**Kick-off: inspection quadcopter**

We sell survey equipment by catalogue to small inspection firms, utilities and university labs. They look at power lines, turbines and solar fields, and they ask for an electric four-rotor aircraft with a stabilised camera that one person can carry, fly and repair. We plan 200 a year. Parts and assembly should cost us under 3,500 euros each, with little money tied up in tooling.

**Flight**
- 40 minutes in still air with its camera, landing with a fifth of the charge left.
- Ready to fly with camera and battery: at most 4.2 kg.
- Payload: 2.8 kg of the customer's own instrument, which may replace the camera.
- Work in wind of force 6. Full thrust must be at least 1.8 times the loaded weight.
- Supply: 22.2 V, 1,300 W rated, to suit our chargers.
- Control and video over 8 km in the open.

**Camera**
- Normal and thermal pictures.
- Pan 120 degrees to either side, tilt from 35 degrees up to straight down, and a level horizon with the aircraft banked 40 degrees.
- The camera stays 30 mm clear of the ground in any position, since customers land on rough grass.

**Handling**
- With propellers off, it fits a case of 550 x 550 x 240 mm inside.
- Propellers come off and go on by hand, without tools, and a propeller set of the wrong hand must not go on.
- A customer changes a leg or a motor in the field with hand tools and no soldering.
- On the ground the motors stay off until someone releases them at the aircraft.
- Showers, and air up to 40 °C.

**Must fit**
- Flight controllers with four M3 holes on a 30.5 mm square.
- Propellers with a 4 mm pilot hole and two M3 holes 12 mm apart.

Please bring a layout, a parts list with processes, and a plain list of what still needs testing.

---

**1. What it lifts, and what the ground does to it**

My mass budget is 3.4 kg. Nylon and aluminium parts may push that to 3.7 kg, so I size for 3.7 kg. With the payload that makes 6.5 kg, or 64 N.

- Four rotors at an estimated 35 N give 140 N, or 140/64 = 2.2 times the loaded weight.
- At that thrust the payload pulls 2.8 x 9.81 x 2.2 = 60 N.
- Without payload the thrust is about 4 times the weight, and the 1.48 kg battery presses with 58 N.
- On rough grass one foot lands first. I let it take the whole 64 N, or 68 N if a parachute and a floor plate add 0.4 kg, which is the largest load I size an arm for.

**2. Four large rotors**

The motors stand on a 420 mm square and carry 390 mm propellers, so the tips pass 30 mm apart. The motor pods are 60 mm across, which makes the aircraft 480 mm wide.

Hovering takes about 0.19 N m at 3,450 rpm per rotor: 69 W at the shaft and 275 W for four. With 75% efficiency and 14 W for electronics, that is about 380 W. A 17 Ah pack holds 377 Wh, and four fifths of it last 47 minutes.

- Propellers of 305 mm would need about 1.28 times the rotor power, and the time would fall to 37 minutes.
- With four rotors there is no spare. This aircraft cannot lose a motor without falling, so its manual must forbid flight over people unless it carries a self-opening parachute.

**3. Direct drive, and the current behind it**

At 380 rpm/V a motor gives 0.025 N m per ampere. The 30 A limit of the arm's plug gives 0.75 N m. Loaded hover asks 0.34 N m, or 0.36 N m at 6.9 kg, against 0.48 N m rated.

The rated 1,300 W draws 59 A; the battery plug carries 70 A and the pack 85 A. Full thrust draws about 120 A for seconds, within the pack's 135 A for 10 s.

Two 4 x 11 x 4 mm bearings carry each shaft, and a clip under the lower one takes the lift. Vents in base and bell draw air past the speed controller in the pod.

**4. Bending carried over the battery**

The battery is the largest item and slides in from the tail, so no beam between the arms can pass through its space. Each arm therefore has a 14 x 12 mm carbon tube, and all four meet in an aluminium frame above the pack.

- Tube: 64 N x 211 mm = 13.5 N m at the frame's edge. With a section modulus of 124 mm³, that is 109 MPa, or 116 MPa at 68 N.
- Frame: two webs, 3 mm thick and 12.2 mm high over the pack, have 149 mm³. Even the full 64 N x 297 mm gives 128 MPa, or 136 MPa at 68 N, before corners add to it. 6061-T6 yields at about 240 MPa. What the corners and the speed of a hard landing add, in frame and tube, must be worked out before release.

The alternative is to let the body's skin carry the arms. That skin has a hatch in its top and a tunnel for the pack, so it would need a laid-up carbon body with its own moulds. The cost aim rules that out.

**5. A body without expensive moulds**

With the bending in tubes, the body encloses and locates. Its lower half also carries battery and payload, and two bulkheads pass that load to the frame.

- The shells, hatch and battery cover, 200 of each a year, are nylon printed from powder. This needs no tooling, and ribs, sleeves and bosses come with the part. Skins are 1.25 to 1.8 mm.
- Arms and leg sockets, 800 of each a year, should repay a mould. They are glass-filled nylon with 0.6 degrees of draft.
- Two bulkheads, the battery tray and the belly plate are flat, so they are routed from phenolic laminate.

**6. A propeller that one hand can change**

A plain hexagon nut would need a tool. Here the propeller stays screwed to a hub, and a sprung button in the hub slides under the head of the motor shaft. Its 6 degree ramp locks itself and pulls the hub onto the bell.

The hub's feet reach 10 mm to each side along the blades. A flapping moment of 1 N m therefore pulls the 3.5 mm neck with 100 N, or 10 MPa.

Two lugs on the driving bar are mirrored between clockwise and anticlockwise rotors. A wrong hub rests on them 2.5 mm too high and cannot latch.

**7. Seeing to both sides and straight down**

Two axes, with the aircraft turning to pan, would miss the 120 degrees. I use three: yaw, roll and pitch, each with a direct-drive motor of 0.01 N m. The balanced camera should need under 0.001 N m. A steel lid at the barrel's far end balances the pitch motor.

Lugs in arc slots stop each axis 3.5 degrees beyond its working range. Four silicone dampers carry the assembly.

**8. Legs that hold antennas**

Skids under the belly would take the payload's place. A leg under each motor leads the landing load through the pod into the arm's tube. The legs are glass fibre, since carbon would screen the antennas in the front pair. The radio hangs from a plate under the belly in moving air, and the payload from four eyes in that plate.

**9. Wires and water**

Leads run through the arm tubes, and the camera's through its hollow motor shafts. Payload and camera share one socket with its own fuse, so a short there leaves control running. Foam seals the hatch and the antenna puck, the rear vents are louvred, and the tub has six 4 mm drains.

**Making**
- Powder printed and painted: shells, hatch, battery cover. Printed and dyed: camera carrier and bezel.
- Moulded: arms, leg sockets.
- Routed: bulkheads, battery tray, belly plate. Laser cut: motor seats, upper gimbal plate, cover discs of the gimbal cups, foam seals and pads.
- Milled: centre frame, hubs and their bars, gimbal cups and lower plate.
- Turned: motor bases and bells, shafts, hub buttons and plugs, propeller caps, camera barrel and lid, antenna puck.
- Coiled: hub springs. Etched and soldered: power board.
- Bought: tubes, windings and magnets, bearings, propellers, speed controllers, battery, radio, flight controller, satellite receiver, gimbal motors, camera modules.

**Assembly and service**
1. Set the inserts. Bond the bulkheads into the lower shell, screw in the tray and bond the centre frame.
2. Bond on the upper shell and screw on the puck.
3. Bond tubes, arms and motor seats in a jig that holds the four seats in one plane.
4. Set the motors on the pods from above, then fit speed controllers and legs from below.
5. Fit the boards through the hatch, then radio, camera and battery.
6. Load the flight controller's settings. Check the motor directions, the switch's delay and the lock after landing before the propellers go on.

To change a motor, take off the leg (three screws, and in front the antenna plug), the phase plug, the controller (two screws) and four motor screws.

**Check against the brief**
- 40 minutes: 47 by estimate, or 41 if parachute and floor plate add 0.4 kg; to be tested.
- 4.2 kg: 3.4 to 3.7 kg by estimate, up to 4.1 kg with both; to be weighed.
- Payload 2.8 kg: not met yet. The belly mounting may reach the nylon's lasting strength near 54 N, against the 60 N peak. The battery tray may do so near 33 N, against 15 N at rest and 58 N at peak. A metal plate in the tub's floor, tied to the bulkheads, must take both peaks. Its thickness, its ties, its margin and the share of the load that the nylon keeps are still to be worked out. This plate is not in the model yet, and it holds up the aircraft's release. Belly mounting and tray both get a proof load on the first airframe.
- Thrust 1.8 times weight: 2.2 by estimate, or 2.1 at 6.9 kg, but only for 5 s at a time. After that the limit of 59 A leaves 1.3, or 1.2 at 6.9 kg. Both are to be tested, with force 6 wind.
- 22.2 V, 1,300 W: pack, plugs, speed controllers and motors are rated for it; the power board's heating and the thrust limit are to be tested.
- 8 km: the radio is rated for 10 km; to be tested.
- Two pictures: met, with two camera modules.
- Camera angles: met in travel, not in clear view, with pan 140 degrees, tilt 40 up and 100 down, roll 45. In a bank, views to the side lose part of the tilt: at 40 degrees, looking 35 up takes up to 75 of travel, and straight down up to 130. If the buyer wants these views too, which I have yet to ask, the pitch stops must move apart, and the yoke behind the camera must move back by at least 2 mm to clear the window's frame.
- Camera 30 mm clear: met, with about 40 mm at full roll.
- Case: met, at 480 x 480 x 206 mm.
- Propellers by hand, wrong hand refused: met between hub and motor, as long as each propeller is screwed to a hub of its own hand. That part is open: either propeller fits either hub, and no hub shows its hand yet. Each needs an engraved arrow.
- Leg and motor change: met for the leg. The motor needs only hand tools and no soldering, but whether the controller's leads let it swing clear of the motor screws is to be tested.
- Motors held off: met, by a lit switch on the tail, with a delay and a lock after landing set in the flight controller.
- Showers and 40 °C: to be tested.
- Fits for controller and propellers: met, with four M3 mounts on a 30.5 mm square, and a 4 mm pilot and two M3 screws 12 mm apart at each hub.
- Cost: not costed. Parts, assembly and the moulds for arm and leg socket need quotes, to set against the 3,500 euros and the aim of little tooling.

**Weak spots**
- Only 47 mm remains under the radio, so a deep payload needs longer legs.
- The front legs stand in the middle of the picture at about 64 degrees of pan, and the belly covers part of it near 120. Will the buyer turn the aircraft for these views, or pay for a lower camera on longer, folding legs, with the antennas moved out of them?
- The tail switch lies under a rotor's disc. The flight controller therefore keeps the motors off for 10 s after the press, enough to walk 5 m away at 0.5 m/s. After landing it locks them again by itself, once the aircraft has stood still at idle for 2 s, and only a new press releases them.
- The press fit of shaft in bell alone holds the pull of the hub's latch. Before release, samples with the loosest fit must hold 300 N, three times the pull of flapping, with the bell as hot as it gets.
- The current shunts may come close to their temperature limit if full thrust lasts. The flight controller therefore cuts back to the rated 59 A after 5 s, half of the pack's 10 s. That still carries the aircraft: at 6.9 kg it hovers on 275 W x (6.9/3.7)^1.5 = 700 W at the shafts, or about 43 A from the pack. The thrust left is then (59/43)^(2/3) = 1.2 times the weight, so a hard climb with payload must end within the 5 s. Is that long enough for the buyer? If not, the board needs larger shunts, and beyond 10 s pack, plugs and motors may need higher ratings too.

design.py (build123d, millimetres) builds the pieces and their assembly, and ends with product, the parts list, where each made piece names the folder of its shop programs. Part 1 of 3:

FILE: design.py
"""Inspection quadcopter: four direct-drive rotors in an X, a three-axis camera under the nose, a six-cell pack in the belly."""
import math
from functools import cache

from build123d import *


# ---------------------------------------------------------------- layout
SPAN = 420                                   # motor axis to motor axis
REACH = SPAN / math.sqrt(2)
ARM_Z, MOTOR_Z = 138, 150
CORNERS = ["front left", "front right", "rear left", "rear right"]
AZIMUTH = [225, 315, 135, 45]
HUB_ANGLE = [38, 142, 117, 63]
HAND = [1, -1, -1, 1]                        # 1 turns anticlockwise from above

# ---------------------------------------------------------------- fuselage
WALL, SKIN, BOND = 1.5, 1.25, 0.25
NOSE_Y, NOSE_R, END_EDGE = -136, 500, 1.5
TAIL_Y = 134
CHIN_Z, SPLIT_Z, LIP_H = 119, 120.5, 4
# y; half width and height of the deck edge, the shoulder and the widest line; half width of the chine
HULL = [(-138, 47.5, 154.5, 50.5, 145, 55, 128, 55), (-105, 48, 158.5, 60, 149, 64, 133, 62), (-72, 48.5, 163, 68.5, 153, 71.5, 136, 67.5),
        (-36, 49, 167, 67, 159, 72, 138, 68), (0, 49, 169.5, 65, 162, 72, 138, 68), (36, 48.5, 171, 65, 161, 72, 138, 68),
        (72, 48, 172.5, 66, 155, 71.5, 137, 67.5), (105, 47.5, 172, 61, 152, 66, 135, 64), (137, 47, 170, 55, 150, 59, 132, 59)]
CREASES = [(0.04, 0.2), (0.22, 0.25), (0.18, 0.2), (0.2, 0.035)]   # chine, widest line, shoulder, deck edge: the share of the facets before and after that they blend over
BELLY_Y, BELLY_Z, BELLY_EDGE = -68, 70, 3.5
BELLY = [(BELLY_Z, 57.3), (87, 58.7), (102, 61.7), (112, 64.3), (119.6, 66.8)]   # height, half width
BELLY_KNEE_Y, BELLY_TAPER = 68, 8.5
FLOOR_Z = BELLY_Z + WALL
ROOT_R, ROOT_BLEND = 117, 6                  # where an arm meets its stub, and how that flows into the hull
STUB = [(70, 17, 14), (88, 18, 14.5), (100, 16.5, 13.8), (108, 14.4, 12.2), (113, 13.6, 11.6), (ROOT_R, 13.25, 11.35)]   # radius, half width, half height
SPAR_D, SPAR_BORE, SPAR_L, SPAR_R = 14, 12, 203, 65   # roll-wrapped, so that it bears shear in its socket
SOCKET_BORE, SLEEVE_BORE = SPAR_D + 0.2, SPAR_D + 0.4   # where the centre frame and the shell are bonded to a spar
DECK_TILT, PUCK_Y, PUCK_Z = 7.5, -91, 160.8
HATCH_TILT, HATCH_Y, HATCH_Z = 3.2, 6, 170.3
HATCH_W, HATCH_L, HATCH_RIM, HATCH_H = 94, 112, 3.5, 9
CROWN_W, CROWN_FRONT, CROWN_BACK = 67, -18, 38
OPENING_W, OPENING_L, OPENING_R = 78, 96, 14
GASKET_W, GASKET_T, GASKET_GAP = 4, 1.5, 1
HATCH_SCREWS = [(x, y) for x in (-42, 42) for y in (-51, 51)]
HOOD_W, HOOD_FRONT, HOOD_BROW, HOOD_BACK, HOOD_Z, HOOD_TOP = 93, 70, 82, 136.8, 173.5, 186.5
KNOB_Y, KNOB_Z = 100, 177
LUG_T, LUG_L, LUG_H, LUG_CROWN, COAMING_H = 5.5, 9, 11, 4, 1.8
KNOB_L, KNOB_THREAD, KNOB_NECK_D, KNOB_BOSS, KNOB_ROOM_D, KNOB_CORD = 10, 3.2, 2.2, 6.75, 4.7, 1.5   # an O-ring on its neck brakes the screw and keeps it in the cover
LUG_X = HOOD_W / 2 - KNOB_BOSS - BOND
DOOR_VENTS, DOOR_RIBS, DOOR_RIB_T = (140, 146, 152, 158), (-31.5, -14, 14, 31.5), 2.2
SAFETY_X, SAFETY_Z, SAFETY_D, SAFETY_L = 50.5, 134, 8, 12
DOOR_W, DOOR_Y, DOOR_LAP, SILL_Z, SLIDE = 80, 132.5, 2.5, 75, 0.4

# ---------------------------------------------------------------- inside the fuselage
PLATE_T = 1.5
BULKHEAD_Y, EAR_X, EAR_Z = 42, (55.8, 61), 148
TRAY_Z, DECK_Z, PAD_T = 75, 134.5, 3
CELL_W, CELL_L, CELL_H, CELL_FRONT = 75, 190, 50, -62
CELL_Y, CELL_Z = CELL_FRONT + CELL_L / 2, TRAY_Z + PLATE_T + PAD_T
TRAY_SCREWS = [(x, y) for x in (-26, 26) for y in (-53, 118)]
STRAP_Y, STRAP_W = 100, 20                   # under the battery cover, where a hand reaches it
LOOP_W, LOOP_H, LOOP_T = 20, 34, 3
RAIL_X, RAIL_T, RAIL_Z, SILL_T = 39, 1.2, 100, 3   # guides of the pack, and ribs under its tray
DRAIN_Y, DRAIN_D = (-55, 33, 120), 4
BUMPER_X, BUMPER_Y, BUMPER_L, BUMPER_W, BUMPER_T = 10, -12, 26, 9, 6   # the pack's far half slides under these, and squeezes them 1 mm; it has 5 mm to swell
BOSS_R, BOSS_W, BOSS_H = (63, 86), 18, 17.4  # the four sockets of the centre frame; a pair of webs joins each to the opposite one
BOSS_Z, FRAME_TOP = ARM_Z - BOSS_H / 2, ARM_Z + BOSS_H / 2
WEB_T, FRAME_CORNER, FLOOR_R, FLOOR_T, RELIEF_R = 3, 4.5, 30, 1.5, 4   # its round floor carries the boards; its underside is relieved for the pack
DUCT_X, DUCT_Z = 49, 120
STACK = [(x, y) for x in (-15.25, 15.25) for y in (-15.25, 15.25)]   # the usual 30.5 mm square of flight controllers
STANDOFF_D, STANDOFF_H, BOARD_T, MOUNT_H = 4.2, 14, 1.6, 10
BOARD_Z = DECK_Z + STANDOFF_H
BOARD_TOP = BOARD_Z + BOARD_T
BOARD_OUTLINE = [(-24, -34), (24, -34), (34, -24), (34, 24), (24, 34), (-24, 34), (-34, 24), (-34, -24)]
XT30_R, XT30_PITCH, XT30_HOLE = 31, 5, 1.9   # AMASS XT30PW
INLET_Y, INLET_PITCH, INLET_HOLE = 28, 14, 4.4   # solder eyes of the two 10 AWG leads
MAIN, MAIN_Z, MAIN_ENDS, MAIN_NOSE = (31, 15), 161.5, (62, 86, 104), 12   # AMASS AS150U: width and height, its axis, and the ends of socket and plug
PANEL_Y, PANEL_T, PANEL_Z, MAIN_SCREW_X, MAIN_FLANGE_T = 82, 2.5, 149, 20.5, 4   # the wall that carries the socket
GH_R, GH_ANGLES = 31, (180, 0, 270)          # flight controller, radio, payload
GH_POLES, GH_PITCH, GH_SIDE = (6, 4, 2), 1.25, 2.25   # JST GH; the higher the voltage, the fewer the poles, so no plug enters a socket that would harm its unit
PILOT_Z = BOARD_TOP + MOUNT_H
PILOT_PORTS = [(-11.5, -7.5, 180), (11.5, -7.5, 0), (-11.5, 7.5, 180), (11.5, 7.5, 0), (-11.5, 0, 180), (11.5, 0, 0), (-5, -18, 270), (5, -18, 270), (0, 18, 90), (7.5, 18, 90)]
PORT_Z = 5.5
GROMMET_X = 47

# ---------------------------------------------------------------- belly plate and radio
RACK_Z, RACK_T = 58, 2
RACK_POSTS = [(x, y) for x in (-35, 35) for y in (-25, 25)]
RACK_EARS = [(x, y) for x in (-38, 38) for y in (-12, 12)]
RADIO_W, RADIO_L, RADIO_H = 52, 50, 11
RADIO_SCREWS = [(x, y) for x in (-20, 20) for y in (-20, 20)]
RADIO_LEAD_X, RADIO_PORT, COAX_Y = 20, (4, 5, 4), -6
RADIO_PORTS = [(RADIO_LEAD_X, 0), (RADIO_LEAD_X, 6.5), (-RADIO_LEAD_X, 0)]   # supply, data, video
COAX_D, COAX_L, COAX_DEPTH = 3.5, 6.5, 3     # MMCX
ANTENNA_Z, ANTENNA_L, ANTENNA_TOP = 25, 60, 123

# ---------------------------------------------------------------- arm, pod and leg
POD_D, POD_Z, POD_TOP, POD_EDGE, POD_BLEND = 60, 122, 149.5, 4.5, 2.5
ARM = [(ROOT_R - REACH, *STUB[-1][1:]), (-120, 11.8, 10.2), (-75, 10.7, 9.4), (-42, 9.9, 8.7), (-32, 10.1, 8.9), (-23, 12.5, 10.2)]
ARM_WALL, SPIGOT_L, POD_BORE = 1.4, 5, 54.6
KEY_Y, KEY_T, KEYWAY_W = 9.9, 1.4, 1.7       # two keys hold an arm's roll to half a degree
DRAFT, MOULD_PLAY = 0.6, 0.1                 # degrees; least gap a side in a moulded seat
SLOPE = math.tan(math.radians(DRAFT))
SEAT_D, SEAT_T = 50, 4
LEG_SCREW_R, FLANGE_D, FLANGE_T = 21.5, 53, 2.7
PILLAR_D, LIMITER_D, LEG_SCREW_L = 8.4, 4.5, 30   # a metal sleeve in each pillar takes the leg screw's preload
INTAKE_R, INTAKE_D = 11.7, 6
LIP_T = 0.9
SOCKET_D, SOCKET_Z, RIB_R, RIB_T, RIB_BLEND = 12.6, 68, 18, 1.2, 1
LEG_D, LEG_BORE, LEG_L = 10, 8, 95
FOOT_D, FOOT_H, FOOT_FLOOR = 12.2, 15, 2
PHASE_X, PHASE_Y, SLEEVE_D = (-3.8, 0, 3.8), 19, 2.8
ESC_X, ESC_L, ESC_W, ESC_H, ESC_PAD, ESC_EAR_Y, ESC_EAR_T = -2, 34, 18, 6, 0.5, 12, 2.5
MR30, MR30_ENDS, MR30_NOSE = (13.4, 5.3), (-9, -1, 9), 5   # AMASS MR30: width and height, and the ends of socket and plug
PHASE_Z = -SEAT_T - ESC_PAD - ESC_H - MR30[1] / 2

# ---------------------------------------------------------------- motor, heights from its seat
MOTOR_D, BASE_H, RING_Z, BELL_Z, MOTOR_H = 59, 7, 7.7, 22, 29
FIN_GAP, FIN_ROOT_D, BASE_GROOVES, BELL_GROOVES = 1.1, 52, (2.2, 4.6), (24, 26.4)
# The vent pockets reach 1 mm past the roots of the fins and so open as slots, 296 mm2 in the base and 253 in the bell, which pumps air through the winding.
VENT_R, VENT_CORNER, VENT_FLOOR, VENTS = 27, 2.8, 1.5, 6
AIR_R, AIR_D = 20.5, 6                       # through base and seat: air is drawn past the speed controller, and rain runs off
BASE_VENT, BELL_VENT = (16.5, 3, 30), (12, 6, 30)   # inner radius, rib, angle of the first
MOTOR_PCD = 25                               # four M3, the usual motor base
TUBE_D, TUBE_H, TUBE_BORE, COLLAR_D = 15, 22.5, 9.5, 18
STATOR_D, STATOR_Z, STATOR_H, TEETH, POLES = 50, 10, 10, 24, 28
RING_BORE, BELL_SPIGOT, BELL_ROOM_D, BELL_ROOF = 56, 1.5, 52, 23.3
SHAFT_D, BEARING_D, BEARING_W = 4, 11, 4     # ball bearing 694
BEARING_Z, BEARING_SEAT = (2.5, TUBE_H - BEARING_W), BEARING_D - 0.01   # K7
CLIP_ROOM_D, SHIM_T, CLIP_T, CLIP_GROOVE_D = 18, 0.5, 0.6, 3.2   # DIN 6799 3.2
CLIP_Z = BEARING_Z[0] - SHIM_T - CLIP_T
SHAFT_Z, SHAFT_TOP, PRESS, PLAY = 0.3, 39.9, 0.02, 0.05
SHOULDER_D, SHOULDER_H, STUD_D = 7, 2.4, 5.5   # the shaft is pressed in up to its shoulder
BELL_PRESS = 0.03                            # near H7/u6: this fit alone bears the latch's pull, also in a hot motor
NECK_D, NECK_R, NECK_Z = 3.5, 0.5, (32.5, 36.6)   # a 90 degree cone leads from the neck to the head

# ---------------------------------------------------------------- quick-release hub and propeller
# The button's ramp wedges under the stud's cone and draws the hub's feet down on the bell, 20 mm apart along the blades; the bar only drives.
# The ramp locks itself, and the button's own centrifugal force pushes it further in. A flapping moment of 1 N m pulls the neck with 100 N.
BAR_L, BAR_W, BAR_T, BAR_SCREW_X, BAR_GAP = 44, 12, 2.5, 14, 0.2
CODE_X, CODE_R, CODE_GAP, CODE_BLEND = 8, 2, 0.3, 1.6   # two lugs on one diagonal of the bar let only a hub of its own hand down
HUB_L, HUB_W, HUB_R, HUB_Z, HUB_TOP = 30, 20, 3.5, MOTOR_H, 42
EAVE_L, EAVE_T = 34, 1.8
BUTTON_D, BUTTON_Z, BUTTON_TIP, BUTTON_END, STROKE = 7.5, 36.4, -20.5, 4.2, 3
DIMPLE = 0.9
RAMP, TAKE_UP, KEY_SLOT, KEY_HOLE, STUD_ROOM_Z = 6, 1.2, 3.8, 5.6, 40.6   # degrees; travel left to take up tolerances and wear
KEY_HOLE_L = 6                               # the keyhole's eye is oblong, so that the stud's head passes wherever the button's stop falls
BORE_ZONE, LATCH_BAND = 0.05, 0.02           # position of the button's bore, and plus or minus on vee and cone, so that the wedge stays within its take-up
PIN_D, PIN_SLOT, LATCH_PIN_X, PLUG_PIN_X, PLUG_X = 2, 2.2, -11, 12.8, 11
SPRING_D, SPRING_WIRE, SPRING_COILS, SPRING_FREE = 7, 0.6, 3, 10.5
SPRING_L = PLUG_X - BUTTON_END
PROP_R, PROP_T, PROP_SCREW_Y = 195, 3, 6     # 4 mm pilot and two M3 at 12 mm, the usual carbon propeller seat
CAP_D, CAP_T, CAP_PILOT = 20, 2, 4
# radius, chord, twist, thickness, leading edge ahead of the axis and above the seat
BLADE = [(11, 14.6, 0, 2.8, 7.3, 1.5), (18, 15.5, 3, 2.8, 7.6, 1.8), (26, 22, 15, 3, 9, 2.4), (36, 31, 24, 3, 11.5, 3.2), (50, 36, 22.5, 2.8, 13, 4),
         (70, 36, 18.5, 2.4, 13, 4.3), (100, 32, 14, 2, 11.5, 4.3), (140, 24, 10.5, 1.5, 8.5, 4.4), (172, 16, 8, 1.1, 5, 4.6), (188, 9.5, 7, 0.8, 1.5, 4.8), (PROP_R, 3, 6.5, 0.5, -2.5, 4.7)]

# ---------------------------------------------------------------- satellite puck
PUCK_D, PUCK_SEAM, PUCK_H = 46, 28, 42
PUCK_FLOOR, PUCK_BORE, PUCK_LEDGE, PUCK_LEDGE_D, PUCK_SPIGOT_D, PUCK_SPIGOT = 4, 40, 26, 41, 43, 3
PUCK_SCREW_R, PUCK_HOLE, PUCK_ROOF, PUCK_PAD = 14, 8, 2, 3.5
PUCK_SEAL, PUCK_RIB_PITCH, PUCK_RIB_T, PUCK_RIB_H, ACCESS_D = (35, 41), 39, 2, 9, 7

# ---------------------------------------------------------------- gimbal
GIMBAL_Y, CAMERA_Z = -108, 65.5
UPPER_Z, LOWER_Z, GIMBAL_T = 110.5, 105, 1.5
DAMPERS = [(x, y) for x in (-19.5, 19.5) for y in (-19, 19)]
DAMPER_HOLE = 6.5
GIMBAL_POSTS = [(x, y) for x in (-21, 21) for y in (-9.5, 32.5)]   # a 42 mm square
SHROUD_D, SHROUD_BORE, SHROUD_H = 27, 20.4, 3.5
DRIVER_Y, DRIVER_POST = 16, 3.5
SERVO_D, SERVO_H, SERVO_PCD, SERVO_PILOT, SERVO_BORE = 20, 9, 10, 6, 3.5
SERVO_SCREWS = [(SERVO_PCD / 2 * math.cos(math.radians(a)), SERVO_PCD / 2 * math.sin(math.radians(a))) for a in (60, 180, 300)]
CUP_D, CUP_BORE, CUP_T, CUP_WEB, CUP_EDGE = 24, 21, 5, 1.5, 0.8
WELL_D, DISC_D, DISC_T = 15, 17, 0.8
TAIL_W, TAIL_SCREW_Y, TAIL_BLEND, GROOVE_W, GROOVE_H = 11, 3.4, 3, 3, 2.5
YAW_Z = LOWER_Z - SERVO_H - CUP_T            # outer faces of the four cups
YOKE_Y = 14
ROLL_Y = YOKE_Y + 2 * CUP_T + SERVO_H
PITCH_X = 24
# End stops: a lug on the end of one skirt runs in an arc slot of the piece that faces it; the controller keeps 3.5 degrees short of them
YAW_RANGE, ROLL_RANGE, PITCH_RANGE = [-143.5, 143.5], [-48.5, 48.5], [-43.5, 103.5]
STOP_R, STOP_W, STOP_DEPTH, LUG_ARC = 11.25, 5, 1.7, 157   # radius and width of the cuts, depth of a slot, and half the arc that is cut away to leave a lug
YAW_SLOT_R, YAW_SLOT_W, YAW_ARC, ROLL_ARC, PITCH_ARC = 10.85, 3, 150, 48, 73   # half the arc of each slot
# length of the tail, height of the skirt, whether its end is tapped, and the stop: height of the lug (or depth of the slot), middle and half arc of the cut
YAW_CUP, ROLL_CUP = (ROLL_Y, 5, False, (1.8, 180, LUG_ARC)), (YAW_Z - CAMERA_Z, 5, True, (-STOP_DEPTH, 180, ROLL_ARC))
ROLL_YOKE, PITCH_CUP = (PITCH_X, 3, False, (2.3, 270, LUG_ARC)), (YOKE_Y, 3, True, (1.8, 150, LUG_ARC))
BARREL_D, BARREL_BORE, BARREL_ENDS = 25, 22.5, (-20, 15.5)
WEB_Z = PITCH_X - CUP_T - SERVO_H
LID_T, LID_SPIGOT, LID_SCREW_ANGLES = 2, 4, (120, 240)
LID_PEG_X, LID_PEG_Y, LID_PEG_D, LID_PEG_H = 1.5, 4.5, 3, 3
WINDOW_L, WINDOW_W, WINDOW_Z, BEZEL_RIM, BEZEL_X = 21, 15.5, -4, 1.2, 13.6
LENS_Z, LENS_D, THERMAL_Z, THERMAL_PANE = 0.5, 9.5, -9.8, (6.5, 5.5)
PAYLOAD_Y, PAYLOAD_Z, PAYLOAD_NOSE, PAYLOAD_GRIP = GIMBAL_Y + 33, 109, (9, 4.5, 3.5), 6   # the socket reaches down through the upper plate

# ---------------------------------------------------------------- screws: head diameter and height, key
HEADS = {("ISO7380", 3): (5.7, 1.65, 2), ("ISO7380", 2.5): (4.7, 1.4, 1.5), ("ISO10642", 3): (6.72, 1.86, 2), ("ISO7045", 2): (4, 1.6, 0), ("ISO7045", 1.6): (3.2, 1.3, 0)}
DRILL_POINT = 0.3                            # length of a 118 degree point, in diameters
M3_CLEAR, M25_CLEAR, M2_CLEAR, M16_CLEAR, SINK_D, INSERT_L = 3.4, 2.9, 2.2, 1.8, 6.72, 4

UP = (Align.CENTER, Align.CENTER, Align.MIN)
DOWN = (Align.CENTER, Align.CENTER, Align.MAX)
CUT = Mode.SUBTRACT
FLIP = Rot(180, 0, 0)
PUCK_AT = Pos(0, PUCK_Y, PUCK_Z) * Rot(DECK_TILT, 0, 0)
HATCH_AT = Pos(0, HATCH_Y, HATCH_Z) * Rot(HATCH_TILT, 0, 0)


# ================================================================ sketches and skins
def ring(radius, count, start=0):
    return [(radius * math.cos(a), radius * math.sin(a)) for a in (math.radians(start + 360 * k / count) for k in range(count))]


def profile(*points):
    """Half the section of a round piece, as radius and height."""
    return Plane.XZ * Face(Wire.make_polygon([(r, z, 0) for r, z in points]))


def both_sides(half):
    return half + [(-x, y) for x, y in reversed(half)]


def blended(half, blends, inset=0.0):
    """A symmetric anticlockwise polygon, moved in by inset, whose corners flow over the given shares of their sides."""
    around = lambda row: zip(row[-1:] + row[:-1], row, row[1:] + row[:1])
    moved = []
    for p, q, r in around([Vector(*p) for p in both_sides(half)]):
        n, m = (Vector(0, 0, 1).cross(w.normalized()) for w in (q - p, r - q))
        moved.append(q + (n + m) * (inset / (1 + n.dot(m))))
    shares = blends + [pair[::-1] for pair in reversed(blends)]
    corners = [(q + (p - q) * a, q, q + (r - q) * b) for (p, q, r), (a, b) in zip(around(moved), shares)]
    return Face(Wire([e for a, b in zip(corners, corners[1:] + corners[:1]) for e in (Edge.make_bezier(*a), Edge.make_line(a[2], b[0]))]))


def even(rows, count):
    """Rows at even steps on curves that pass through the given ones and never overshoot them."""
    rates = [[(v - u) / (b[0] - a[0]) for u, v in zip(a, b)] for a, b in zip(rows, rows[1:])]
    slopes = [rates[0], *([2 * p * q / (p + q) if p * q > 0 else 0 for p, q in zip(a, b)] for a, b in zip(rates, rates[1:])), rates[-1]]
    out = []
    for i in range(count):
        x = rows[0][0] + (rows[-1][0] - rows[0][0]) * i / (count - 1)
        k = max(j for j in range(len(rows) - 1) if rows[j][0] <= x)
        h = rows[k + 1][0] - rows[k][0]
        t = (x - rows[k][0]) / h
        out.append([(1 + 2 * t) * (1 - t) ** 2 * a + t * (1 - t) ** 2 * h * p + t * t * (3 - 2 * t) * b + t * t * (t - 1) * h * q for a, b, p, q in zip(rows[k], rows[k + 1], slopes[k], slopes[k + 1])])
    return out


def ovals(rows, inset=0.0):
    return [Plane.YZ.offset(x) * Face(Wire(Edge.make_ellipse(w - inset, h - inset))) for x, w, h in rows]


def hull_section(inset, y, deck, deck_z, shoulder, shoulder_z, widest, widest_z, chine):
    skirt = chine - (widest - chine) * 8 / (widest_z - CHIN_Z)
    corners = [(skirt, CHIN_Z - 8), (widest, widest_z), (shoulder, shoulder_z), (deck, deck_z)]
    return Plane.XZ.offset(-y) * blended(corners, CREASES, inset)


@cache
def hull(inset=0.0):
    """The faceted upper body, or the room inside it; both run on below the chin."""
    with BuildPart() as body:
        loft([hull_section(inset, *row) for row in HULL])
        with BuildSketch(Plane.XY.offset(100)):
            with Locations((0, NOSE_Y + NOSE_R)):
                Circle(NOSE_R - inset)
            with Locations((0, TAIL_Y - inset)):
                Rectangle(200, 400, align=(Align.CENTER, Align.MAX), mode=Mode.INTERSECT)
        extrude(amount=100, mode=Mode.INTERSECT)
        if not inset:
            ends = body.faces().sort_by(Axis.Y)
            fillet([*ends[0].edges(), *ends[-1].edges()], END_EDGE)
    return body.part


def belly_plan(half, inset=0.0):
    corners = [(half, BELLY_Y), (half, BELLY_KNEE_Y), (half - BELLY_TAPER, TAIL_Y - 0.5)]
    return blended(corners, [(0.045, 0.04), (0.18, 0.35), (0.08, 0.04)], inset)


@cache
def belly(inset=0.0):
    """The flared battery tub, or the room inside it."""
    rows = [(BELLY_Z + inset, BELLY[0][1]), *BELLY[1:-1], (BELLY[-1][0] + inset / 3, BELLY[-1][1])]
    with BuildPart() as tub:
        loft([Plane.XY.offset(z) * belly_plan(half, inset) for z, half in rows])
        fillet(tub.faces().sort_by(Axis.Z)[0].edges(), BELLY_EDGE - inset)
    return tub.part


def vents(inner, rib, first):
    """The cooling pockets of a motor's base or bell."""
    with BuildSketch() as pockets:
        with Locations(Rot(0, 0, first + 180 / VENTS)):
            Circle(VENT_R)
            Circle(inner, mode=CUT)
        with PolarLocations(VENT_R / 2, VENTS, first + 180 / VENTS):
            Rectangle(VENT_R + 2, rib, mode=CUT)
        fillet(pockets.vertices(), VENT_CORNER)
    return pockets.sketch


def air_holes():
    """One in each pocket of the motor's base but that of the phase leads."""
    return ring(AIR_R, VENTS, 90)[1:]


def arc_slot(radius, width, middle, half):
    with BuildSketch() as slot:
        SlotArc(Edge.make_circle(radius, start_angle=-half, end_angle=half), width, rotation=middle)
    return slot.sketch


def fin_groove(z):
    return profile((FIN_ROOT_D / 2, z), (MOTOR_D, z), (MOTOR_D, z + FIN_GAP), (FIN_ROOT_D / 2, z + FIN_GAP))


def lead_in(d, z, way, size=0.3):
    """The chamfer at the mouth of a bore that runs from z the given way."""
    return profile((0, z), (d / 2 + size, z), (d / 2, z + way * size), (0, z + way * size))


# ================================================================ airframe
@cache
def stub(inset=0.0):
    """The flared root of an arm, or the room inside it."""
    with BuildPart() as root:
        loft(ovals(even(STUB, 8)[:7 if inset else 8], inset))
    return root.part


def hull_with_stubs(inset=0.0):
    with BuildPart() as body:
        add(hull(inset))
        for angle in AZIMUTH:
            add(Rot(0, 0, angle) * Pos(0, 0, ARM_Z) * stub(inset))
            fillet(body.edges(Select.NEW), ROOT_BLEND + inset)
    return body.part


@cache
def spigot():
    """Centres an arm on its stub, and clocks it by two keyways"""
    x, w, h = STUB[-1]
    with BuildPart() as nose:
        extrude(ovals([(x, w - 0.3, h - 0.25)], ARM_WALL + BOND)[0], amount=SPIGOT_L, dir=(1, 0, 0))
        with BuildSketch(Plane.XZ.offset(KEY_Y - 0.3), Plane.XZ.offset(-KEY_Y + 0.3 - w)):
            mouth, half = x + SPIGOT_L, KEYWAY_W / 2
            Polygon((x, -half), (mouth - 1, -half), (mouth, -half - 0.6), (mouth, half + 0.6), (mouth - 1, half), (x, half), align=None)
        extrude(amount=w, mode=CUT)
    return nose.part


@cache
def spar_bore():
    r, end = SLEEVE_BORE / 2, ROOT_R + SPIGOT_L
    with BuildPart() as bore:
        with BuildSketch():
            Polygon((BOSS_R[1], 0), (end + 1, 0), (end + 1, r + 1.6), (end - 0.6, r), (BOSS_R[1], r), align=None)
        revolve(axis=Axis.X)
    return bore.part


@cache
def arm_roots():
    """The sleeves of the spars outside the centre frame, finned to the skin, and the ribs that the bulkheads are bonded to"""
    start, low = BOSS_R[1] + 0.5, SPLIT_Z + LIP_H + 1
    with BuildPart() as roots:
        with Locations((EAR_X[0], BULKHEAD_Y - PLATE_T / 2, low)):
            Box(20, 2, EAR_Z - low + 2, align=(Align.MIN, Align.MAX, Align.MIN))
        with Locations(Rot(0, 0, 45) * Pos(start, 0, low)):
            Box(ROOT_R - start - 2, WALL, 45, align=(Align.MIN, Align.CENTER, Align.MIN))
        with Locations(Rot(0, 0, 45) * Pos(start, 0, ARM_Z)):
            Cylinder(SLEEVE_BORE / 2 + WALL, ROOT_R - start - 2, rotation=(0, 90, 0), align=UP)
        mirror(about=Plane.YZ)
        mirror(about=Plane.XZ)
    return roots.part


@cache
def doorway():
    """The battery's way in at the tail, with the groove that its door slides in"""
    with BuildPart() as way:
        with Locations((0, DOOR_Y + 1, SILL_Z)):
            Box(DOOR_W, 10, 120, align=UP)
        with Locations((0, DOOR_Y, SILL_Z - 2)):
            Box(DOOR_W + 2 * (DOOR_LAP + SLIDE), WALL + 2 * SLIDE, 120, align=UP)
    return way.part


COAMING_W, COAMING_BACK = HOOD_W - 2 * (WALL + SLIDE), HOOD_BACK - WALL - SLIDE
FRAME_Y = DOOR_Y - WALL * 1.5 - SLIDE


def make_upper_shell():
    arms = [Rot(0, 0, a) * Pos(0, 0, ARM_Z) for a in AZIMUTH]
    with BuildPart() as room:
        add(hull_with_stubs(SKIN))
        add(arm_roots(), mode=CUT)
        # ribs that carry a knock on the puck into the nose and flanks
        with Locations(PUCK_AT * Pos(0, 0, -PUCK_RIB_H)):
            with GridLocations(0, PUCK_RIB_PITCH, 1, 2):
                Box(150, PUCK_RIB_T, 2 * PUCK_RIB_H, align=UP, mode=CUT)
        with Locations(PUCK_AT * Pos(0, -5, -PUCK_RIB_H)):
            with GridLocations(PUCK_RIB_PITCH, 0, 2, 1):
                Box(PUCK_RIB_T, 94, 2 * PUCK_RIB_H, align=UP, mode=CUT)
        # the wall of the battery's socket hangs from the deck, and also keeps spray from the boards
        with BuildSketch(Plane.XZ.offset(-PANEL_Y)):
            Polygon(*both_sides([(MAIN_SCREW_X + 8, PANEL_Z), (HOOD_W / 2, HOOD_Z)]), align=None)
        extrude(amount=-PANEL_T, mode=CUT)
    with BuildPart() as outside:
        with BuildSketch(Plane.XY.offset(HOOD_Z)):
            with Locations((0, HOOD_FRONT)):
                RectangleRounded(HOOD_W, COAMING_BACK - HOOD_FRONT, 4, align=(Align.CENTER, Align.MIN))
        extrude(amount=-6)
    with BuildPart() as seats:
        # pad under the puck, and flat seat of the hatch
        with Locations(PUCK_AT):
            Cylinder(PUCK_D / 2 - 0.5, PUCK_PAD, align=DOWN)
        with BuildSketch(Plane(HATCH_AT)):
            RectangleRounded(HATCH_W - 2, HATCH_L - 2, 4)
        extrude(amount=-3.5)
        with Locations(*[HATCH_AT * Pos(x, y) for x, y in HATCH_SCREWS]):
            Cylinder(3.5, INSERT_L + 2.5, align=DOWN)
        # coaming under the battery cover, and the door frame
        with BuildSketch(Plane.XY.offset(HOOD_Z)):
            with Locations((0, HOOD_BROW)):
                RectangleRounded(COAMING_W, COAMING_BACK - HOOD_BROW, 2.5, align=(Align.CENTER, Align.MIN))
        extrude(amount=COAMING_H)
        with Locations((0, FRAME_Y, SPLIT_Z)):
            Box(COAMING_W, COAMING_BACK - FRAME_Y, HOOD_Z - SPLIT_Z, align=(Align.CENTER, Align.MIN, Align.MIN))
        with Locations(*arms):
            add(spigot())
    with BuildPart() as openings:
        with Locations(*arms):
            add(spar_bore())
        with Locations(PUCK_AT):
            Cylinder(PUCK_HOLE / 2, 12)
            with Locations(*ring(PUCK_SCREW_R, 3, 270)):
                Cylinder(M3_CLEAR / 2, 12)
        with BuildSketch(Plane(PUCK_AT)):
            Circle(PUCK_SEAL[1] / 2 + 0.5)
            Circle(PUCK_SEAL[0] / 2 - 0.5, mode=CUT)
        extrude(amount=GASKET_GAP, both=True)
        with Locations(*[HATCH_AT * Pos(x, y) for x, y in HATCH_SCREWS]):
            Cylinder(1.75, INSERT_L + 1.2, align=DOWN)
        with BuildSketch(Plane(HATCH_AT)):
            RectangleRounded(OPENING_W, OPENING_L, OPENING_R)
        extrude(amount=6, both=True)
        with BuildSketch(Plane.XY.offset(160)):
            with Locations((0, HOOD_BROW + 3)):
                RectangleRounded(DOOR_W - 4, DOOR_Y + 8 - HOOD_BROW, 5, align=(Align.CENTER, Align.MIN))
        extrude(amount=30)
        add(doorway())
        with Locations((0, KNOB_Y, HOOD_Z)):
            Box(HOOD_W, LUG_L, COAMING_H, align=UP)
        with BuildSketch(Plane.XZ.offset(-PANEL_Y)):
            with Locations((0, MAIN_Z)):
                Rectangle(MAIN[0] + 2 * BOND, MAIN[1] + 2 * BOND)
                with GridLocations(2 * MAIN_SCREW_X, 0, 2, 1):
                    Circle(M3_CLEAR / 2)
        extrude(amount=-PANEL_T)
        with Locations((SAFETY_X, TAIL_Y, SAFETY_Z)):
            Cylinder(SAFETY_D / 2 + BOND, 4, rotation=(90, 0, 0))
    with BuildPart() as lugs:
        # each takes the insert of a thumb screw
        with Locations((LUG_X, KNOB_Y, KNOB_Z + LUG_CROWN)):
            Box(LUG_T, LUG_L, LUG_H, align=(Align.MAX, Align.CENTER, Align.MAX))
        with Locations(Pos(LUG_X, KNOB_Y, KNOB_Z) * Rot(0, 90, 0)):
            Cylinder(2, LUG_T, align=DOWN, mode=CUT)
        mirror(about=Plane.YZ)
    with BuildPart() as shell:
        add(hull_with_stubs())
        add(outside.part)
        add(room.part, mode=CUT)
        split(bisect_by=Plane.XY.offset(SPLIT_Z))
        add(seats.part)
        add(openings.part, mode=CUT)
        add(lugs.part)
    return shell.part


def make_lower_shell():
    posts = [(x, GIMBAL_Y + y) for x, y in GIMBAL_POSTS]
    rim = Plane.XY.offset(SPLIT_Z)
    lip = section(hull(SKIN + SLIDE), rim) - section(hull(SKIN + WALL + SLIDE), rim)
    with BuildPart() as chin:
        add(hull())
        split(bisect_by=rim, keep=Keep.BOTTOM)
        split(bisect_by=Plane.XY.offset(CHIN_Z))
        extrude(lip, amount=LIP_H, dir=(0, 0, 1))
        extrude(Plane.XY.offset(CHIN_Z - 1) * belly_plan(BELLY[-1][1] - 2.6, WALL + 0.3), amount=LIP_H + 4, mode=CUT)
        with Locations((0, FRAME_Y - SLIDE, SPLIT_Z)):
            Box(COAMING_W + 2 * SLIDE, 10, 10, align=(Align.CENTER, Align.MIN, Align.MIN), mode=CUT)
    with BuildPart() as rails:
        # they guide the pack from the doorway to its stops, and keep it off the bulkheads
        with BuildSketch(Plane.XY.offset(FLOOR_Z - 0.5)):
            front, back, mouth = BELLY_Y + 1, FRAME_Y + 0.3, DOOR_W / 2 + 0.5
            Polygon((RAIL_X, front), (RAIL_X + RAIL_T, front), (RAIL_X + RAIL_T, back - 10), (mouth + RAIL_T, back), (mouth, back), (RAIL_X, back - 10), align=None)
            with Locations((RAIL_X, -BULKHEAD_Y), (RAIL_X, BULKHEAD_Y)):
                Rectangle(5, PLATE_T + 2 * (BOND + WALL), align=(Align.MIN, Align.CENTER))
                Rectangle(12, PLATE_T + 2 * BOND, mode=CUT)
        extrude(amount=RAIL_Z - FLOOR_Z + 0.5)
        mirror(about=Plane.YZ)
    with BuildPart() as shell:
        add(belly())
        add(belly(WALL), mode=CUT)
        add(chin.part)
        add(rails.part)
        with Locations((0, FRAME_Y, FLOOR_Z - 0.5)):
            Box(COAMING_W, COAMING_BACK - FRAME_Y, SPLIT_Z - FLOOR_Z + 0.5, align=(Align.CENTER, Align.MIN, Align.MIN))
        add(doorway(), mode=CUT)
        # end stops of the battery, and ribs that carry its tray and locate the bulkheads
        with Locations(*[(x, BELLY_Y + 1, FLOOR_Z - 0.5) for x in (-14, 14)]):
            Box(3, CELL_FRONT - BELLY_Y - 1, CHIN_Z - FLOOR_Z - 4, align=(Align.CENTER, Align.MIN, Align.MIN))
        with Locations(*[(0, y + side * (PLATE_T / 2 + BOND + SILL_T / 2), FLOOR_Z - 0.5) for y in (-BULKHEAD_Y, BULKHEAD_Y) for side in (-1, 1)]):
            Box(100, SILL_T, TRAY_Z - FLOOR_Z + 0.5, align=UP)
        # the rim is thickened where the front corners hang from the chin
        with BuildSketch(Plane.XY.offset(CHIN_Z)):
            add(belly_plan(BELLY[-1][1] - 1.6, 0.3))
            add(belly_plan(BELLY[-1][1] - 2.6, WALL + 0.3), mode=CUT)
            with Locations((0, BELLY_Y)):
                Rectangle(200, 40, mode=Mode.INTERSECT)
        extrude(amount=-3)
        # bosses for the inserts of the tray, the belly plate and the gimbal
        with Locations(*[(x, y, TRAY_Z) for x, y in TRAY_SCREWS + RACK_POSTS]):
            Cylinder(4.5, TRAY_Z - FLOOR_Z + 0.5, align=DOWN)
            Cylinder(2, INSERT_L, align=DOWN, mode=CUT)
        with Locations(*[(x, y, BELLY_Z) for x, y in RACK_POSTS]):
            Cylinder(M3_CLEAR / 2, 6, mode=CUT)
        with Locations(*[(x, y, SPLIT_Z + INSERT_L) for x, y in posts]):
            Cylinder(3.75, INSERT_L + 0.5, align=DOWN)
            Cylinder(1.75, INSERT_L, align=DOWN, mode=CUT)
            Cylinder(M25_CLEAR / 2, 8, align=DOWN, mode=CUT)
        with Locations(*[(x, 0, BELLY_Z) for x in (-GROMMET_X, GROMMET_X)]):
            Cylinder(5, 6, mode=CUT)
        with Locations(*[(side * (RAIL_X + RAIL_T / 2), y, BELLY_Z) for side in (-1, 1) for y in DRAIN_Y]):
            Cylinder(DRAIN_D / 2, 8, mode=CUT)
        with Locations((0, PAYLOAD_Y, CHIN_Z)):
            Box(12 + 2 * BOND, 7 + 2 * BOND, 6, mode=CUT)
        # a driver reaches the puck's screws through the chin, and cooling air enters here for the vents of the door
        with Locations(*[PUCK_AT * Pos(x, y, CHIN_Z - PUCK_Z) for x, y in ring(PUCK_SCREW_R, 3, 270)]):
            Cylinder(ACCESS_D / 2, 14, mode=CUT)
    return shell.part


def crown(inset):
    """The two outlines between which the hatch slopes."""
    with BuildSketch(Plane.XY.offset(HATCH_RIM - inset)) as low:
        RectangleRounded(HATCH_W - 1.5 - 10 * inset, HATCH_L - 1.5 - 10 * inset, 4.3 + 6.5 * inset)
    with BuildSketch(Plane.XY.offset(HATCH_H - inset * 1.2)) as high:
        with Locations((0, (CROWN_FRONT + CROWN_BACK) / 2)):
            RectangleRounded(CROWN_W - 2 * inset, CROWN_BACK - CROWN_FRONT - 2 * inset, 4)
    return [low.sketch, high.sketch]


def make_hatch():
    run, rise = CROWN_FRONT + HATCH_L / 2 - 0.75, HATCH_H - HATCH_RIM
    slope = Plane(Pos(0, CROWN_FRONT - run / 2, HATCH_RIM + rise / 2) * Rot(math.degrees(math.atan(rise / run)), 0, 0))
    with BuildPart() as room:
        loft(crown(WALL), ruled=True)
        extrude(crown(WALL)[0], amount=-HATCH_RIM)
        with Locations((0, (CROWN_FRONT + CROWN_BACK) / 2, HATCH_RIM)):          # a cross of ribs
            Box(HATCH_W, WALL, HATCH_H, align=UP, mode=CUT)
            Box(WALL, 2 * HATCH_L, HATCH_H, align=UP, mode=CUT)
    with BuildPart() as hatch:
        with BuildSketch():
            RectangleRounded(HATCH_W, HATCH_L, 5)
        extrude(amount=HATCH_RIM)
        chamfer(hatch.faces().sort_by(Axis.Z)[-1].edges(), 0.6)
        loft(crown(0), ruled=True)
        with BuildSketch(slope):
            Polygon(*both_sides([(36, -9), (29, 14)]), align=None)
        extrude(amount=0.5, both=True, mode=CUT)
        add(room.part, mode=CUT)
        with BuildSketch():
            RectangleRounded(OPENING_W + 2 * GASKET_W + 2, OPENING_L + 2 * GASKET_W + 2, OPENING_R + GASKET_W + 1)
        extrude(amount=GASKET_GAP, mode=CUT)
        with Locations(*[(x, y, 2) for x, y in HATCH_SCREWS]):
            Cylinder(M25_CLEAR / 2, 10, mode=CUT)
            Cylinder(2.6, 10, align=UP, mode=CUT)
    return hatch.part


def make_hatch_gasket():
    with BuildPart() as gasket:
        with BuildSketch():
            RectangleRounded(OPENING_W + 2 * GASKET_W, OPENING_L + 2 * GASKET_W, OPENING_R + GASKET_W)
            RectangleRounded(OPENING_W, OPENING_L, OPENING_R, mode=CUT)
        extrude(amount=GASKET_T)
    return gasket.part


@cache
def hood(inset):
    with BuildPart() as block:
        with BuildSketch(Plane.YZ):
            Polygon((HOOD_FRONT + inset * 1.3, HOOD_Z), (HOOD_BACK - inset, HOOD_Z), (HOOD_BACK - inset, HOOD_TOP - inset), (HOOD_BROW + inset / 2, HOOD_TOP - inset), align=None)
        extrude(amount=HOOD_W / 2 - inset, both=True)
        fillet([e for e in block.edges() if e.center().Z > HOOD_Z + 1], 4 - inset)
    return block.part


def make_battery_cover():
    with BuildPart() as cover:
        add(hood(0))
        add(hood(WALL), mode=CUT)
        # the door, whose lower edge is the tongue in the sill
        with BuildSketch(Plane.XZ.offset(-DOOR_Y)):
            low, half = SILL_Z - 2 + SLIDE, DOOR_W / 2 + DOOR_LAP
            Polygon(*both_sides([(half - 1, low), (half, low + 1), (half, HOOD_TOP - 1)]), align=None)
        extrude(amount=WALL / 2, both=True)
        # its vents are louvred against rain
        with Locations(*[(0, DOOR_Y, z) for z in DOOR_VENTS]):
            Box(50, 6, 2, mode=CUT)
        with BuildSketch(Plane.YZ):
            with Locations(*[(DOOR_Y + WALL / 2, z) for z in DOOR_VENTS]):
                Polygon((0, 1), (2.4, -1.8), (3.2, -1.1), (0, 2.6), align=None)
        extrude(amount=27, both=True)
        with BuildSketch(*[Plane.YZ.offset(x) for x in DOOR_RIBS]):
            back, roof = DOOR_Y - 3.5, HOOD_TOP - 1
            Polygon((DOOR_Y, SILL_Z + 2), (DOOR_Y, roof), (back - 20, roof), (back, roof - 20), (back, SILL_Z + 8), align=None)
        extrude(amount=DOOR_RIB_T / 2, both=True)
        # bosses into which the thumb screws draw back
        for side in (-1, 1):
            with Locations((side * (HOOD_W / 2 - (KNOB_BOSS + 1) / 2), KNOB_Y, HOOD_Z + BOND)):
                Box(KNOB_BOSS - 1, LUG_L - 2 * SLIDE, HOOD_TOP - HOOD_Z - 1.8, align=UP)
        with Locations((0, KNOB_Y, KNOB_Z)):
            Cylinder(M3_CLEAR / 2, HOOD_W + 2, rotation=(0, 90, 0), mode=CUT)
            Cylinder(KNOB_ROOM_D / 2, HOOD_W - 2 * WALL, rotation=(0, 90, 0), mode=CUT)
    return cover.part


LEDGE_Z = MOTOR_Z - SEAT_T - WALL - ARM_Z    # underside of the ledge that carries the motor seat, above the arm's axis
LEG_END = FOOT_FLOOR + LEG_L - POD_Z
LIMITER_HOLE, LIMITER_L = LIMITER_D + 2 * MOULD_PLAY, MOTOR_Z - SEAT_T - POD_Z + FLANGE_T


def arm_hollow(wall):
    """The room in an arm, which ends in the bonded seat of the spar and a way for the leads"""
    r, land, end = SPAR_D / 2 + MOULD_PLAY + ARM_WALL - wall, ARM[3][0], SPAR_R + SPAR_L - REACH + BOND
    with BuildPart() as hollow:
        loft(ovals([(ARM[0][0] - 1, *ARM[0][1:]), *ARM[1:4]], wall))
        with BuildSketch():
            Polygon((land, 0), (end + 5, 0), (end + 5, SPAR_BORE / 2 - 0.1), (end, SPAR_BORE / 2), (end, r), (land, r + (end - land) * SLOPE), align=None)
        revolve(axis=Axis.X)
    return hollow.part


def make_arm():
    low, top, seat = POD_Z - ARM_Z, POD_TOP - ARM_Z, LEDGE_Z + WALL
    r, bore, mouth, run_out = POD_D / 2, POD_BORE / 2, SEAT_D / 2 + 0.3, 0.9
    with BuildPart() as arm:
        revolve(profile((0, low - run_out), (r + 1.5 * low * SLOPE, low - run_out), (r, 0), (r - 1.5 * top * SLOPE, top), (0, top)))
        fillet([e for e in arm.edges().filter_by(GeomType.CIRCLE) if abs(e.center().Z) > 1], POD_EDGE)
        split(bisect_by=Plane.XY.offset(low))
        loft(ovals(even(ARM, 21)))
        fillet(arm.edges(Select.NEW), POD_BLEND)
        revolve(profile((0, low), (bore, low), (bore - (LEDGE_Z - low) * SLOPE, LEDGE_Z), (mouth - 1.7, LEDGE_Z), (mouth - 1.7, seat), (mouth, seat), (mouth + 0.1, top), (0, top)), mode=CUT)
        # pillars between leg flange and motor seat, each tied to the wall
        with BuildSketch(Plane.XY.offset(LEDGE_Z)) as pillars:
            with PolarLocations(LEG_SCREW_R, 3):
                Circle(PILLAR_D / 2)
        extrude(pillars.sketch, amount=low - LEDGE_Z, taper=DRAFT)
        extrude(pillars.sketch, amount=WALL)
        with BuildSketch(Plane.XY.offset(LEDGE_Z)):
            with PolarLocations(bore - 1.3, 3):
                Rectangle(4, 1.6)
        extrude(amount=low + 3 - LEDGE_Z, taper=DRAFT)
        with Locations(*[(x, y, low) for x, y in ring(LEG_SCREW_R, 3)]):
            Cone(LIMITER_HOLE / 2 + (LEDGE_Z - low) * SLOPE, LIMITER_HOLE / 2, LEDGE_Z - low, align=UP, mode=CUT)
            Cylinder(LIMITER_HOLE / 2, top - low, align=UP, mode=CUT)
        add(arm_hollow(ARM_WALL), mode=CUT)
        # the keys, drafted until they run out in the wall
        for side in (-1, 1):
            for x, half in (ARM[0][:2], ARM[3][:2]):
                run = (x - ARM[0][0]) * SLOPE
                with BuildSketch(Plane.YZ.offset(x)):
                    crest, root = KEY_Y - run * 0.9, half - ARM_WALL / 2
                    with Locations((side * (crest + root) / 2, 0)):
                        Rectangle(root - crest, KEY_T + 1.8 * run)
            loft(ruled=True)
    return arm.part


def make_leg_socket():
    drop, r, bore, lip = SOCKET_Z - POD_Z, SOCKET_D / 2, LEG_D / 2 + MOULD_PLAY, POD_BORE / 2 + 0.5
    pilot = LEG_SCREW_R - PILLAR_D / 2 - 0.2
    with BuildPart() as socket:
        # the flange's lip closes the mouth that the pod's core leaves by
        revolve(profile((0, drop), (r, drop), (r - (drop + FLANGE_T) * SLOPE, -FLANGE_T), (FLANGE_D / 2 - 0.6, -FLANGE_T), (lip, -LIP_T), (lip, 0),
                        (pilot, 0), (pilot, 1), (pilot - 0.5, 1.5), (pilot - WALL, 1.5), (pilot - WALL, 0), (0, 0)))
        fillet(socket.faces().filter_by(Plane.XY).sort_by(Axis.Z)[1].inner_wires()[0].edges(), 1.2)
        for angle in (0, 90):
            with BuildSketch(Plane.XY.offset(-FLANGE_T)):
                Rectangle(2 * RIB_R, RIB_T - 2 * (drop + 5) * SLOPE, rotation=angle)
            with BuildSketch(Plane.XY.offset(drop + 5)):
                Rectangle(SOCKET_D - 1.2, RIB_T, rotation=angle)
            loft(ruled=True)
        # the ribs' roots are rounded along the flange and on down the tube
        fillet([e for e in socket.edges().filter_by(GeomType.LINE) if abs(e.center().Z + FLANGE_T) < 0.01 and e.length > RIB_R / 2], RIB_BLEND)
        revolve(profile((0, drop), (bore + (LEG_END - drop) * SLOPE, drop), (bore, LEG_END), (3, LEG_END), (3, LEG_END + WALL),
                        (bore - 0.3, LEG_END + WALL), (bore - 0.3 - LEG_END * SLOPE, 0), (0, 0)), mode=CUT)
        with PolarLocations(LEG_SCREW_R, 3):
            Cylinder(LIMITER_HOLE / 2, 8, mode=CUT)
        with PolarLocations(INTAKE_R, 4, 45):      # cooling air comes in here, and rain runs out
            Cylinder(INTAKE_D / 2, 8, mode=CUT)
    return socket.part


def make_bulkhead():
    """A U round the pack, drawn flat with y as the height; the centre frame rests on it between its ears"""
    inner, relief = RAIL_X + 0.6, 1.2
    with BuildPart() as plate:
        with BuildSketch() as outline:
            Polygon(*both_sides([(52, FLOOR_Z), (55.3, FLOOR_Z + 4), (EAR_X[1], CHIN_Z - 8), (EAR_X[1], EAR_Z), (EAR_X[0] + 2, EAR_Z), (EAR_X[0], EAR_Z - 4), (EAR_X[0], BOSS_Z),
                                 (inner + 3, BOSS_Z), (inner + 3, RAIL_Z + 3), (inner, RAIL_Z - 3), (inner, TRAY_Z - 0.5)]), align=None)
            fillet([v for v in outline.vertices() if v.Y > TRAY_Z - 1 and abs(v.X) < inner + 4 or v.Y > EAR_Z - 0.1], relief)
            with Locations(*[(side * (EAR_X[0] - relief), BOSS_Z) for side in (-1, 1)]):
                Circle(relief, mode=CUT)
            with Locations(*[(x, z) for x in (-DUCT_X, DUCT_X) for z in (88, 104, DUCT_Z)]):
                Circle(3.5, mode=CUT)
        extrude(amount=PLATE_T)
    return plate.part


def frame_plan():
    """The centre frame from above: its cross; that with the floor; the trough between the webs of the rear right arm; the window in that trough."""
    gap, inside = BOSS_W - 2 * WEB_T, lambda sketch, r: [v for v in sketch.vertices() if math.hypot(v.X, v.Y) < r + 1]
    with BuildSketch() as cross:
        for angle in AZIMUTH[:2]:
            RectangleRounded(2 * BOSS_R[1], BOSS_W, 1.5, rotation=angle)
        fillet(inside(cross, BOSS_W), FRAME_CORNER)
    with BuildSketch() as outline:
        add(cross.sketch)
        Circle(FLOOR_R)
        fillet(inside(outline, FLOOR_R), FRAME_CORNER)
    trough, window = (Rot(0, 0, 45) * Pos(start, 0) * RectangleRounded(BOSS_R[0] - start, gap, FRAME_CORNER, align=(Align.MIN, Align.CENTER)) for start in (BOSS_W / 2, FLOOR_R))
    return cross.sketch, outline.sketch, trough, window

def make_centre_frame():
    """Carries each arm's bending moment straight across the body, over the pack"""
    # 35 N on each rotor lifts it 2.3 mm and leaves the nylon shells under 8 MPa. Without the shells the webs bear 90 MPa, and an arm has 9 N/mm against its neighbours.
    cross, outline, trough, window = frame_plan()
    with BuildPart() as frame:
        extrude(Pos(0, 0, BOSS_Z) * cross, amount=BOSS_H)
        extrude(Pos(0, 0, DECK_Z) * outline, amount=FLOOR_T)
        for angle in range(0, 360, 90):
            extrude(Pos(0, 0, DECK_Z + FLOOR_T) * Rot(0, 0, angle) * trough, amount=BOSS_H, mode=CUT)
            extrude(Pos(0, 0, BOSS_Z) * Rot(0, 0, angle) * window, amount=BOSS_H, mode=CUT)
        with Locations((0, 0, BOSS_Z)):
            Cylinder(BOSS_W / 2 - WEB_T, BOSS_H, align=UP, mode=CUT)
        with BuildSketch(Plane.XZ, Plane.YZ):
            with Locations((0, DECK_Z)):
                RectangleRounded(2 * RAIL_X, BOSS_H, RELIEF_R, align=(Align.CENTER, Align.MAX))
        extrude(amount=BOSS_R[1], both=True, mode=CUT)
        with Locations(*[(x, y, DECK_Z) for x, y in STACK]):
            Cylinder(STANDOFF_D / 2, FLOOR_T, align=UP, mode=CUT)
        bore, start = SOCKET_BORE / 2, BOSS_R[0] - FRAME_CORNER
        for angle in AZIMUTH:
            with BuildSketch(Plane(Rot(0, 0, angle) * Pos(0, 0, ARM_Z))):
                Polygon((start, 0), (BOSS_R[1], 0), (BOSS_R[1], bore + 0.3), (BOSS_R[1] - 0.3, bore), (SPAR_R, bore), (SPAR_R, SPAR_BORE / 2), (start, SPAR_BORE / 2), align=None)
            revolve(axis=Axis((0, 0, ARM_Z), (*ring(1, 1, angle)[0], 0)), mode=CUT)
    return frame.part


def make_battery_tray():
    with BuildPart() as tray:
        with BuildSketch():
            with Locations((0, CELL_Y)):
                RectangleRounded(CELL_W, CELL_L - 2, 5)
            with Locations(*[(0, y) for y in (-20, 20, 80)]):
                RectangleRounded(32, 26, 8, mode=CUT)
            with Locations(*TRAY_SCREWS):
                Circle(M3_CLEAR / 2, mode=CUT)
        extrude(amount=PLATE_T)
    return tray.part


def make_battery_pad():
    with BuildPart() as pad:
        with BuildSketch():
            with Locations((0, CELL_Y)):
                RectangleRounded(CELL_W - 3, CELL_L - 2, 5)
            with Locations(*TRAY_SCREWS):
                Circle(4, mode=CUT)
        extrude(amount=PAD_T)
    return pad.part


def make_battery_bumper():
    """Drawn on its side, with x along the pack and y down; its ramp faces the door"""
    with BuildPart() as bumper:
        with BuildSketch():
            Polygon((-BUMPER_L / 2, 0), (BUMPER_L / 2, 0), (BUMPER_L / 2, BUMPER_T / 3), (0, BUMPER_T), (-BUMPER_L / 2, BUMPER_T), align=None)
        extrude(amount=BUMPER_W)
    return bumper.part


def make_belly_plate():
    with BuildPart() as plate:
        with BuildSketch() as outline:
            Rectangle(2 * RACK_POSTS[-1][0] + 8, 2 * RACK_POSTS[-1][1] + 8)
            with Locations(*[(0, y) for _, y in RACK_EARS[:2]]):
                SlotCenterToCenter(2 * RACK_EARS[-1][0], 12)
            fillet([v for v in outline.vertices() if abs(v.Y) > RACK_POSTS[-1][1]], 4)
            fillet([v for v in outline.vertices() if abs(abs(v.X) - RACK_POSTS[-1][0] - 4) < 0.01 and abs(v.Y) < 20], 1.5)
            with Locations(*RACK_EARS):
                Circle(3.5, mode=CUT)
            with Locations(*RACK_POSTS):
                Circle(M3_CLEAR / 2, mode=CUT)
            with Locations(*RADIO_SCREWS):
                Circle(M3_CLEAR / 2, mode=CUT)
            RectangleRounded(2 * RADIO_LEAD_X + 16, 22, 6, mode=CUT)
        extrude(amount=RACK_T)
    return plate.part


def make_power_board():
    with BuildPart() as board:
        with BuildSketch():
            Polygon(*BOARD_OUTLINE, align=None)
            with Locations(*STACK):
                Circle(1.6, mode=CUT)
            with Locations(*[Rot(0, 0, a) * Pos(XT30_R, side * XT30_PITCH / 2) for a in AZIMUTH for side in (-1, 1)]):
                Circle(XT30_HOLE / 2, mode=CUT)
            with Locations((-INLET_PITCH / 2, INLET_Y), (INLET_PITCH / 2, INLET_Y)):
                Circle(INLET_HOLE / 2, mode=CUT)
        extrude(amount=BOARD_T)
    return board.part


def make_puck_base():
    r = PUCK_D / 2
    top = PUCK_SEAM + PUCK_SPIGOT
    spigot = PUCK_SPIGOT_D / 2 - PLAY
    with BuildPart() as base:
        revolve(profile((PUCK_HOLE / 2, 0), (r - 0.3, 0), (r, 0.3), (r, PUCK_SEAM - 0.4), (r - 0.4, PUCK_SEAM), (spigot, PUCK_SEAM), (spigot, top - 0.3), (spigot - 0.3, top),
                        (PUCK_LEDGE_D / 2, top), (PUCK_LEDGE_D / 2, PUCK_LEDGE), (PUCK_BORE / 2, PUCK_LEDGE), (PUCK_BORE / 2, PUCK_FLOOR), (PUCK_HOLE / 2, PUCK_FLOOR)))
        with Locations(*ring(PUCK_SCREW_R, 3, 270)):
            Cylinder(1.5, PUCK_FLOOR, align=UP, mode=CUT)
    return base.part


def make_puck_gasket():
    return tube(PUCK_SEAL[1], PUCK_SEAL[0], GASKET_T)


def make_puck_cap():
    r, h = PUCK_D / 2, PUCK_H - PUCK_SEAM
    with BuildPart() as cap:
        revolve(profile((PUCK_SPIGOT_D / 2, 0), (r - 0.4, 0), (r, 0.4), (r, h - 0.5), (r - 0.5, h), (0, h), (0, h - PUCK_ROOF), (PUCK_SPIGOT_D / 2, h - PUCK_ROOF)))
    return cap.part


# ================================================================ rotor drive
def make_motor_seat():
    with BuildPart() as seat:
        with BuildSketch():
            Circle(SEAT_D / 2)
            Circle(5, mode=CUT)
            with Locations(*air_holes()):
                Circle(AIR_D / 2, mode=CUT)
            with Locations((1, PHASE_Y - 3)):    # the motor's plug passes
                RectangleRounded(MR30[0] + 1, SEAT_D / 2, 1, align=(Align.CENTER, Align.MIN), mode=CUT)
            with Locations((0, -ESC_EAR_Y), (0, ESC_EAR_Y)):
                Circle(1, mode=CUT)
            with PolarLocations(LEG_SCREW_R, 3):
                Circle(1.5, mode=CUT)
        extrude(amount=SEAT_T)
        with Locations(*[Pos(x, y) * FLIP for x, y in ring(MOTOR_PCD / 2, 4, 45)]):
            CounterSinkHole(M3_CLEAR / 2, SINK_D / 2, SEAT_T, 90)
    return seat.part


def make_motor_base():
    r, tube = MOTOR_D / 2, TUBE_D / 2 - 0.02
    with BuildPart() as base:
        revolve(profile((0, 0), (r - 1, 0), (r, 1), (r, BASE_H), (COLLAR_D / 2, BASE_H), (COLLAR_D / 2, STATOR_Z), (tube, STATOR_Z), (tube, TUBE_H - 0.4), (tube - 0.4, TUBE_H), (0, TUBE_H)))
        for z in BASE_GROOVES:
            revolve(fin_groove(z), mode=CUT)
        Cylinder(TUBE_BORE / 2, TUBE_H, align=UP, mode=CUT)
        Cylinder(CLIP_ROOM_D / 2, BEARING_Z[0], align=UP, mode=CUT)
        with Locations(*[(0, 0, z) for z in BEARING_Z]):
            Cylinder(BEARING_SEAT / 2, BEARING_W, align=UP, mode=CUT)
        revolve(lead_in(BEARING_SEAT, BEARING_Z[0], 1), mode=CUT)
        revolve(lead_in(BEARING_SEAT, TUBE_H, -1), mode=CUT)
        extrude(Pos(0, 0, VENT_FLOOR) * vents(*BASE_VENT), amount=BASE_H, mode=CUT)
        with Locations(*ring(MOTOR_PCD / 2, 4, 45)):
            Cylinder(1.5, BASE_H, align=UP, mode=CUT)
        with Locations(*[(x, PHASE_Y) for x in PHASE_X]):
            Cylinder(SLEEVE_D / 2, VENT_FLOOR, align=UP, mode=CUT)
        with Locations(*air_holes()):
            Cylinder(AIR_D / 2, VENT_FLOOR, align=UP, mode=CUT)
    return base.part


def make_motor_bell():
    r, spigot, low = MOTOR_D / 2, RING_BORE / 2 - 0.02, BELL_Z - BELL_SPIGOT
    with BuildPart() as bell:
        revolve(profile((SHAFT_D / 2, BELL_ROOF), (BELL_ROOM_D / 2, BELL_ROOF), (BELL_ROOM_D / 2, low), (spigot - 0.3, low), (spigot, low + 0.3), (spigot, BELL_Z), (r, BELL_Z),
                        (r, MOTOR_H - 0.5), (r - 0.5, MOTOR_H), (SHAFT_D / 2, MOTOR_H)))
        for z in BELL_GROOVES:
            revolve(fin_groove(z), mode=CUT)
        revolve(lead_in(SHAFT_D, MOTOR_H, -1), mode=CUT)
        extrude(Pos(0, 0, low) * vents(*BELL_VENT), amount=MOTOR_H - VENT_FLOOR - low, mode=CUT)
        with Locations((-BAR_SCREW_X, 0), (BAR_SCREW_X, 0)):
            Cylinder(1.5, MOTOR_H, align=UP, mode=CUT)
    return bell.part
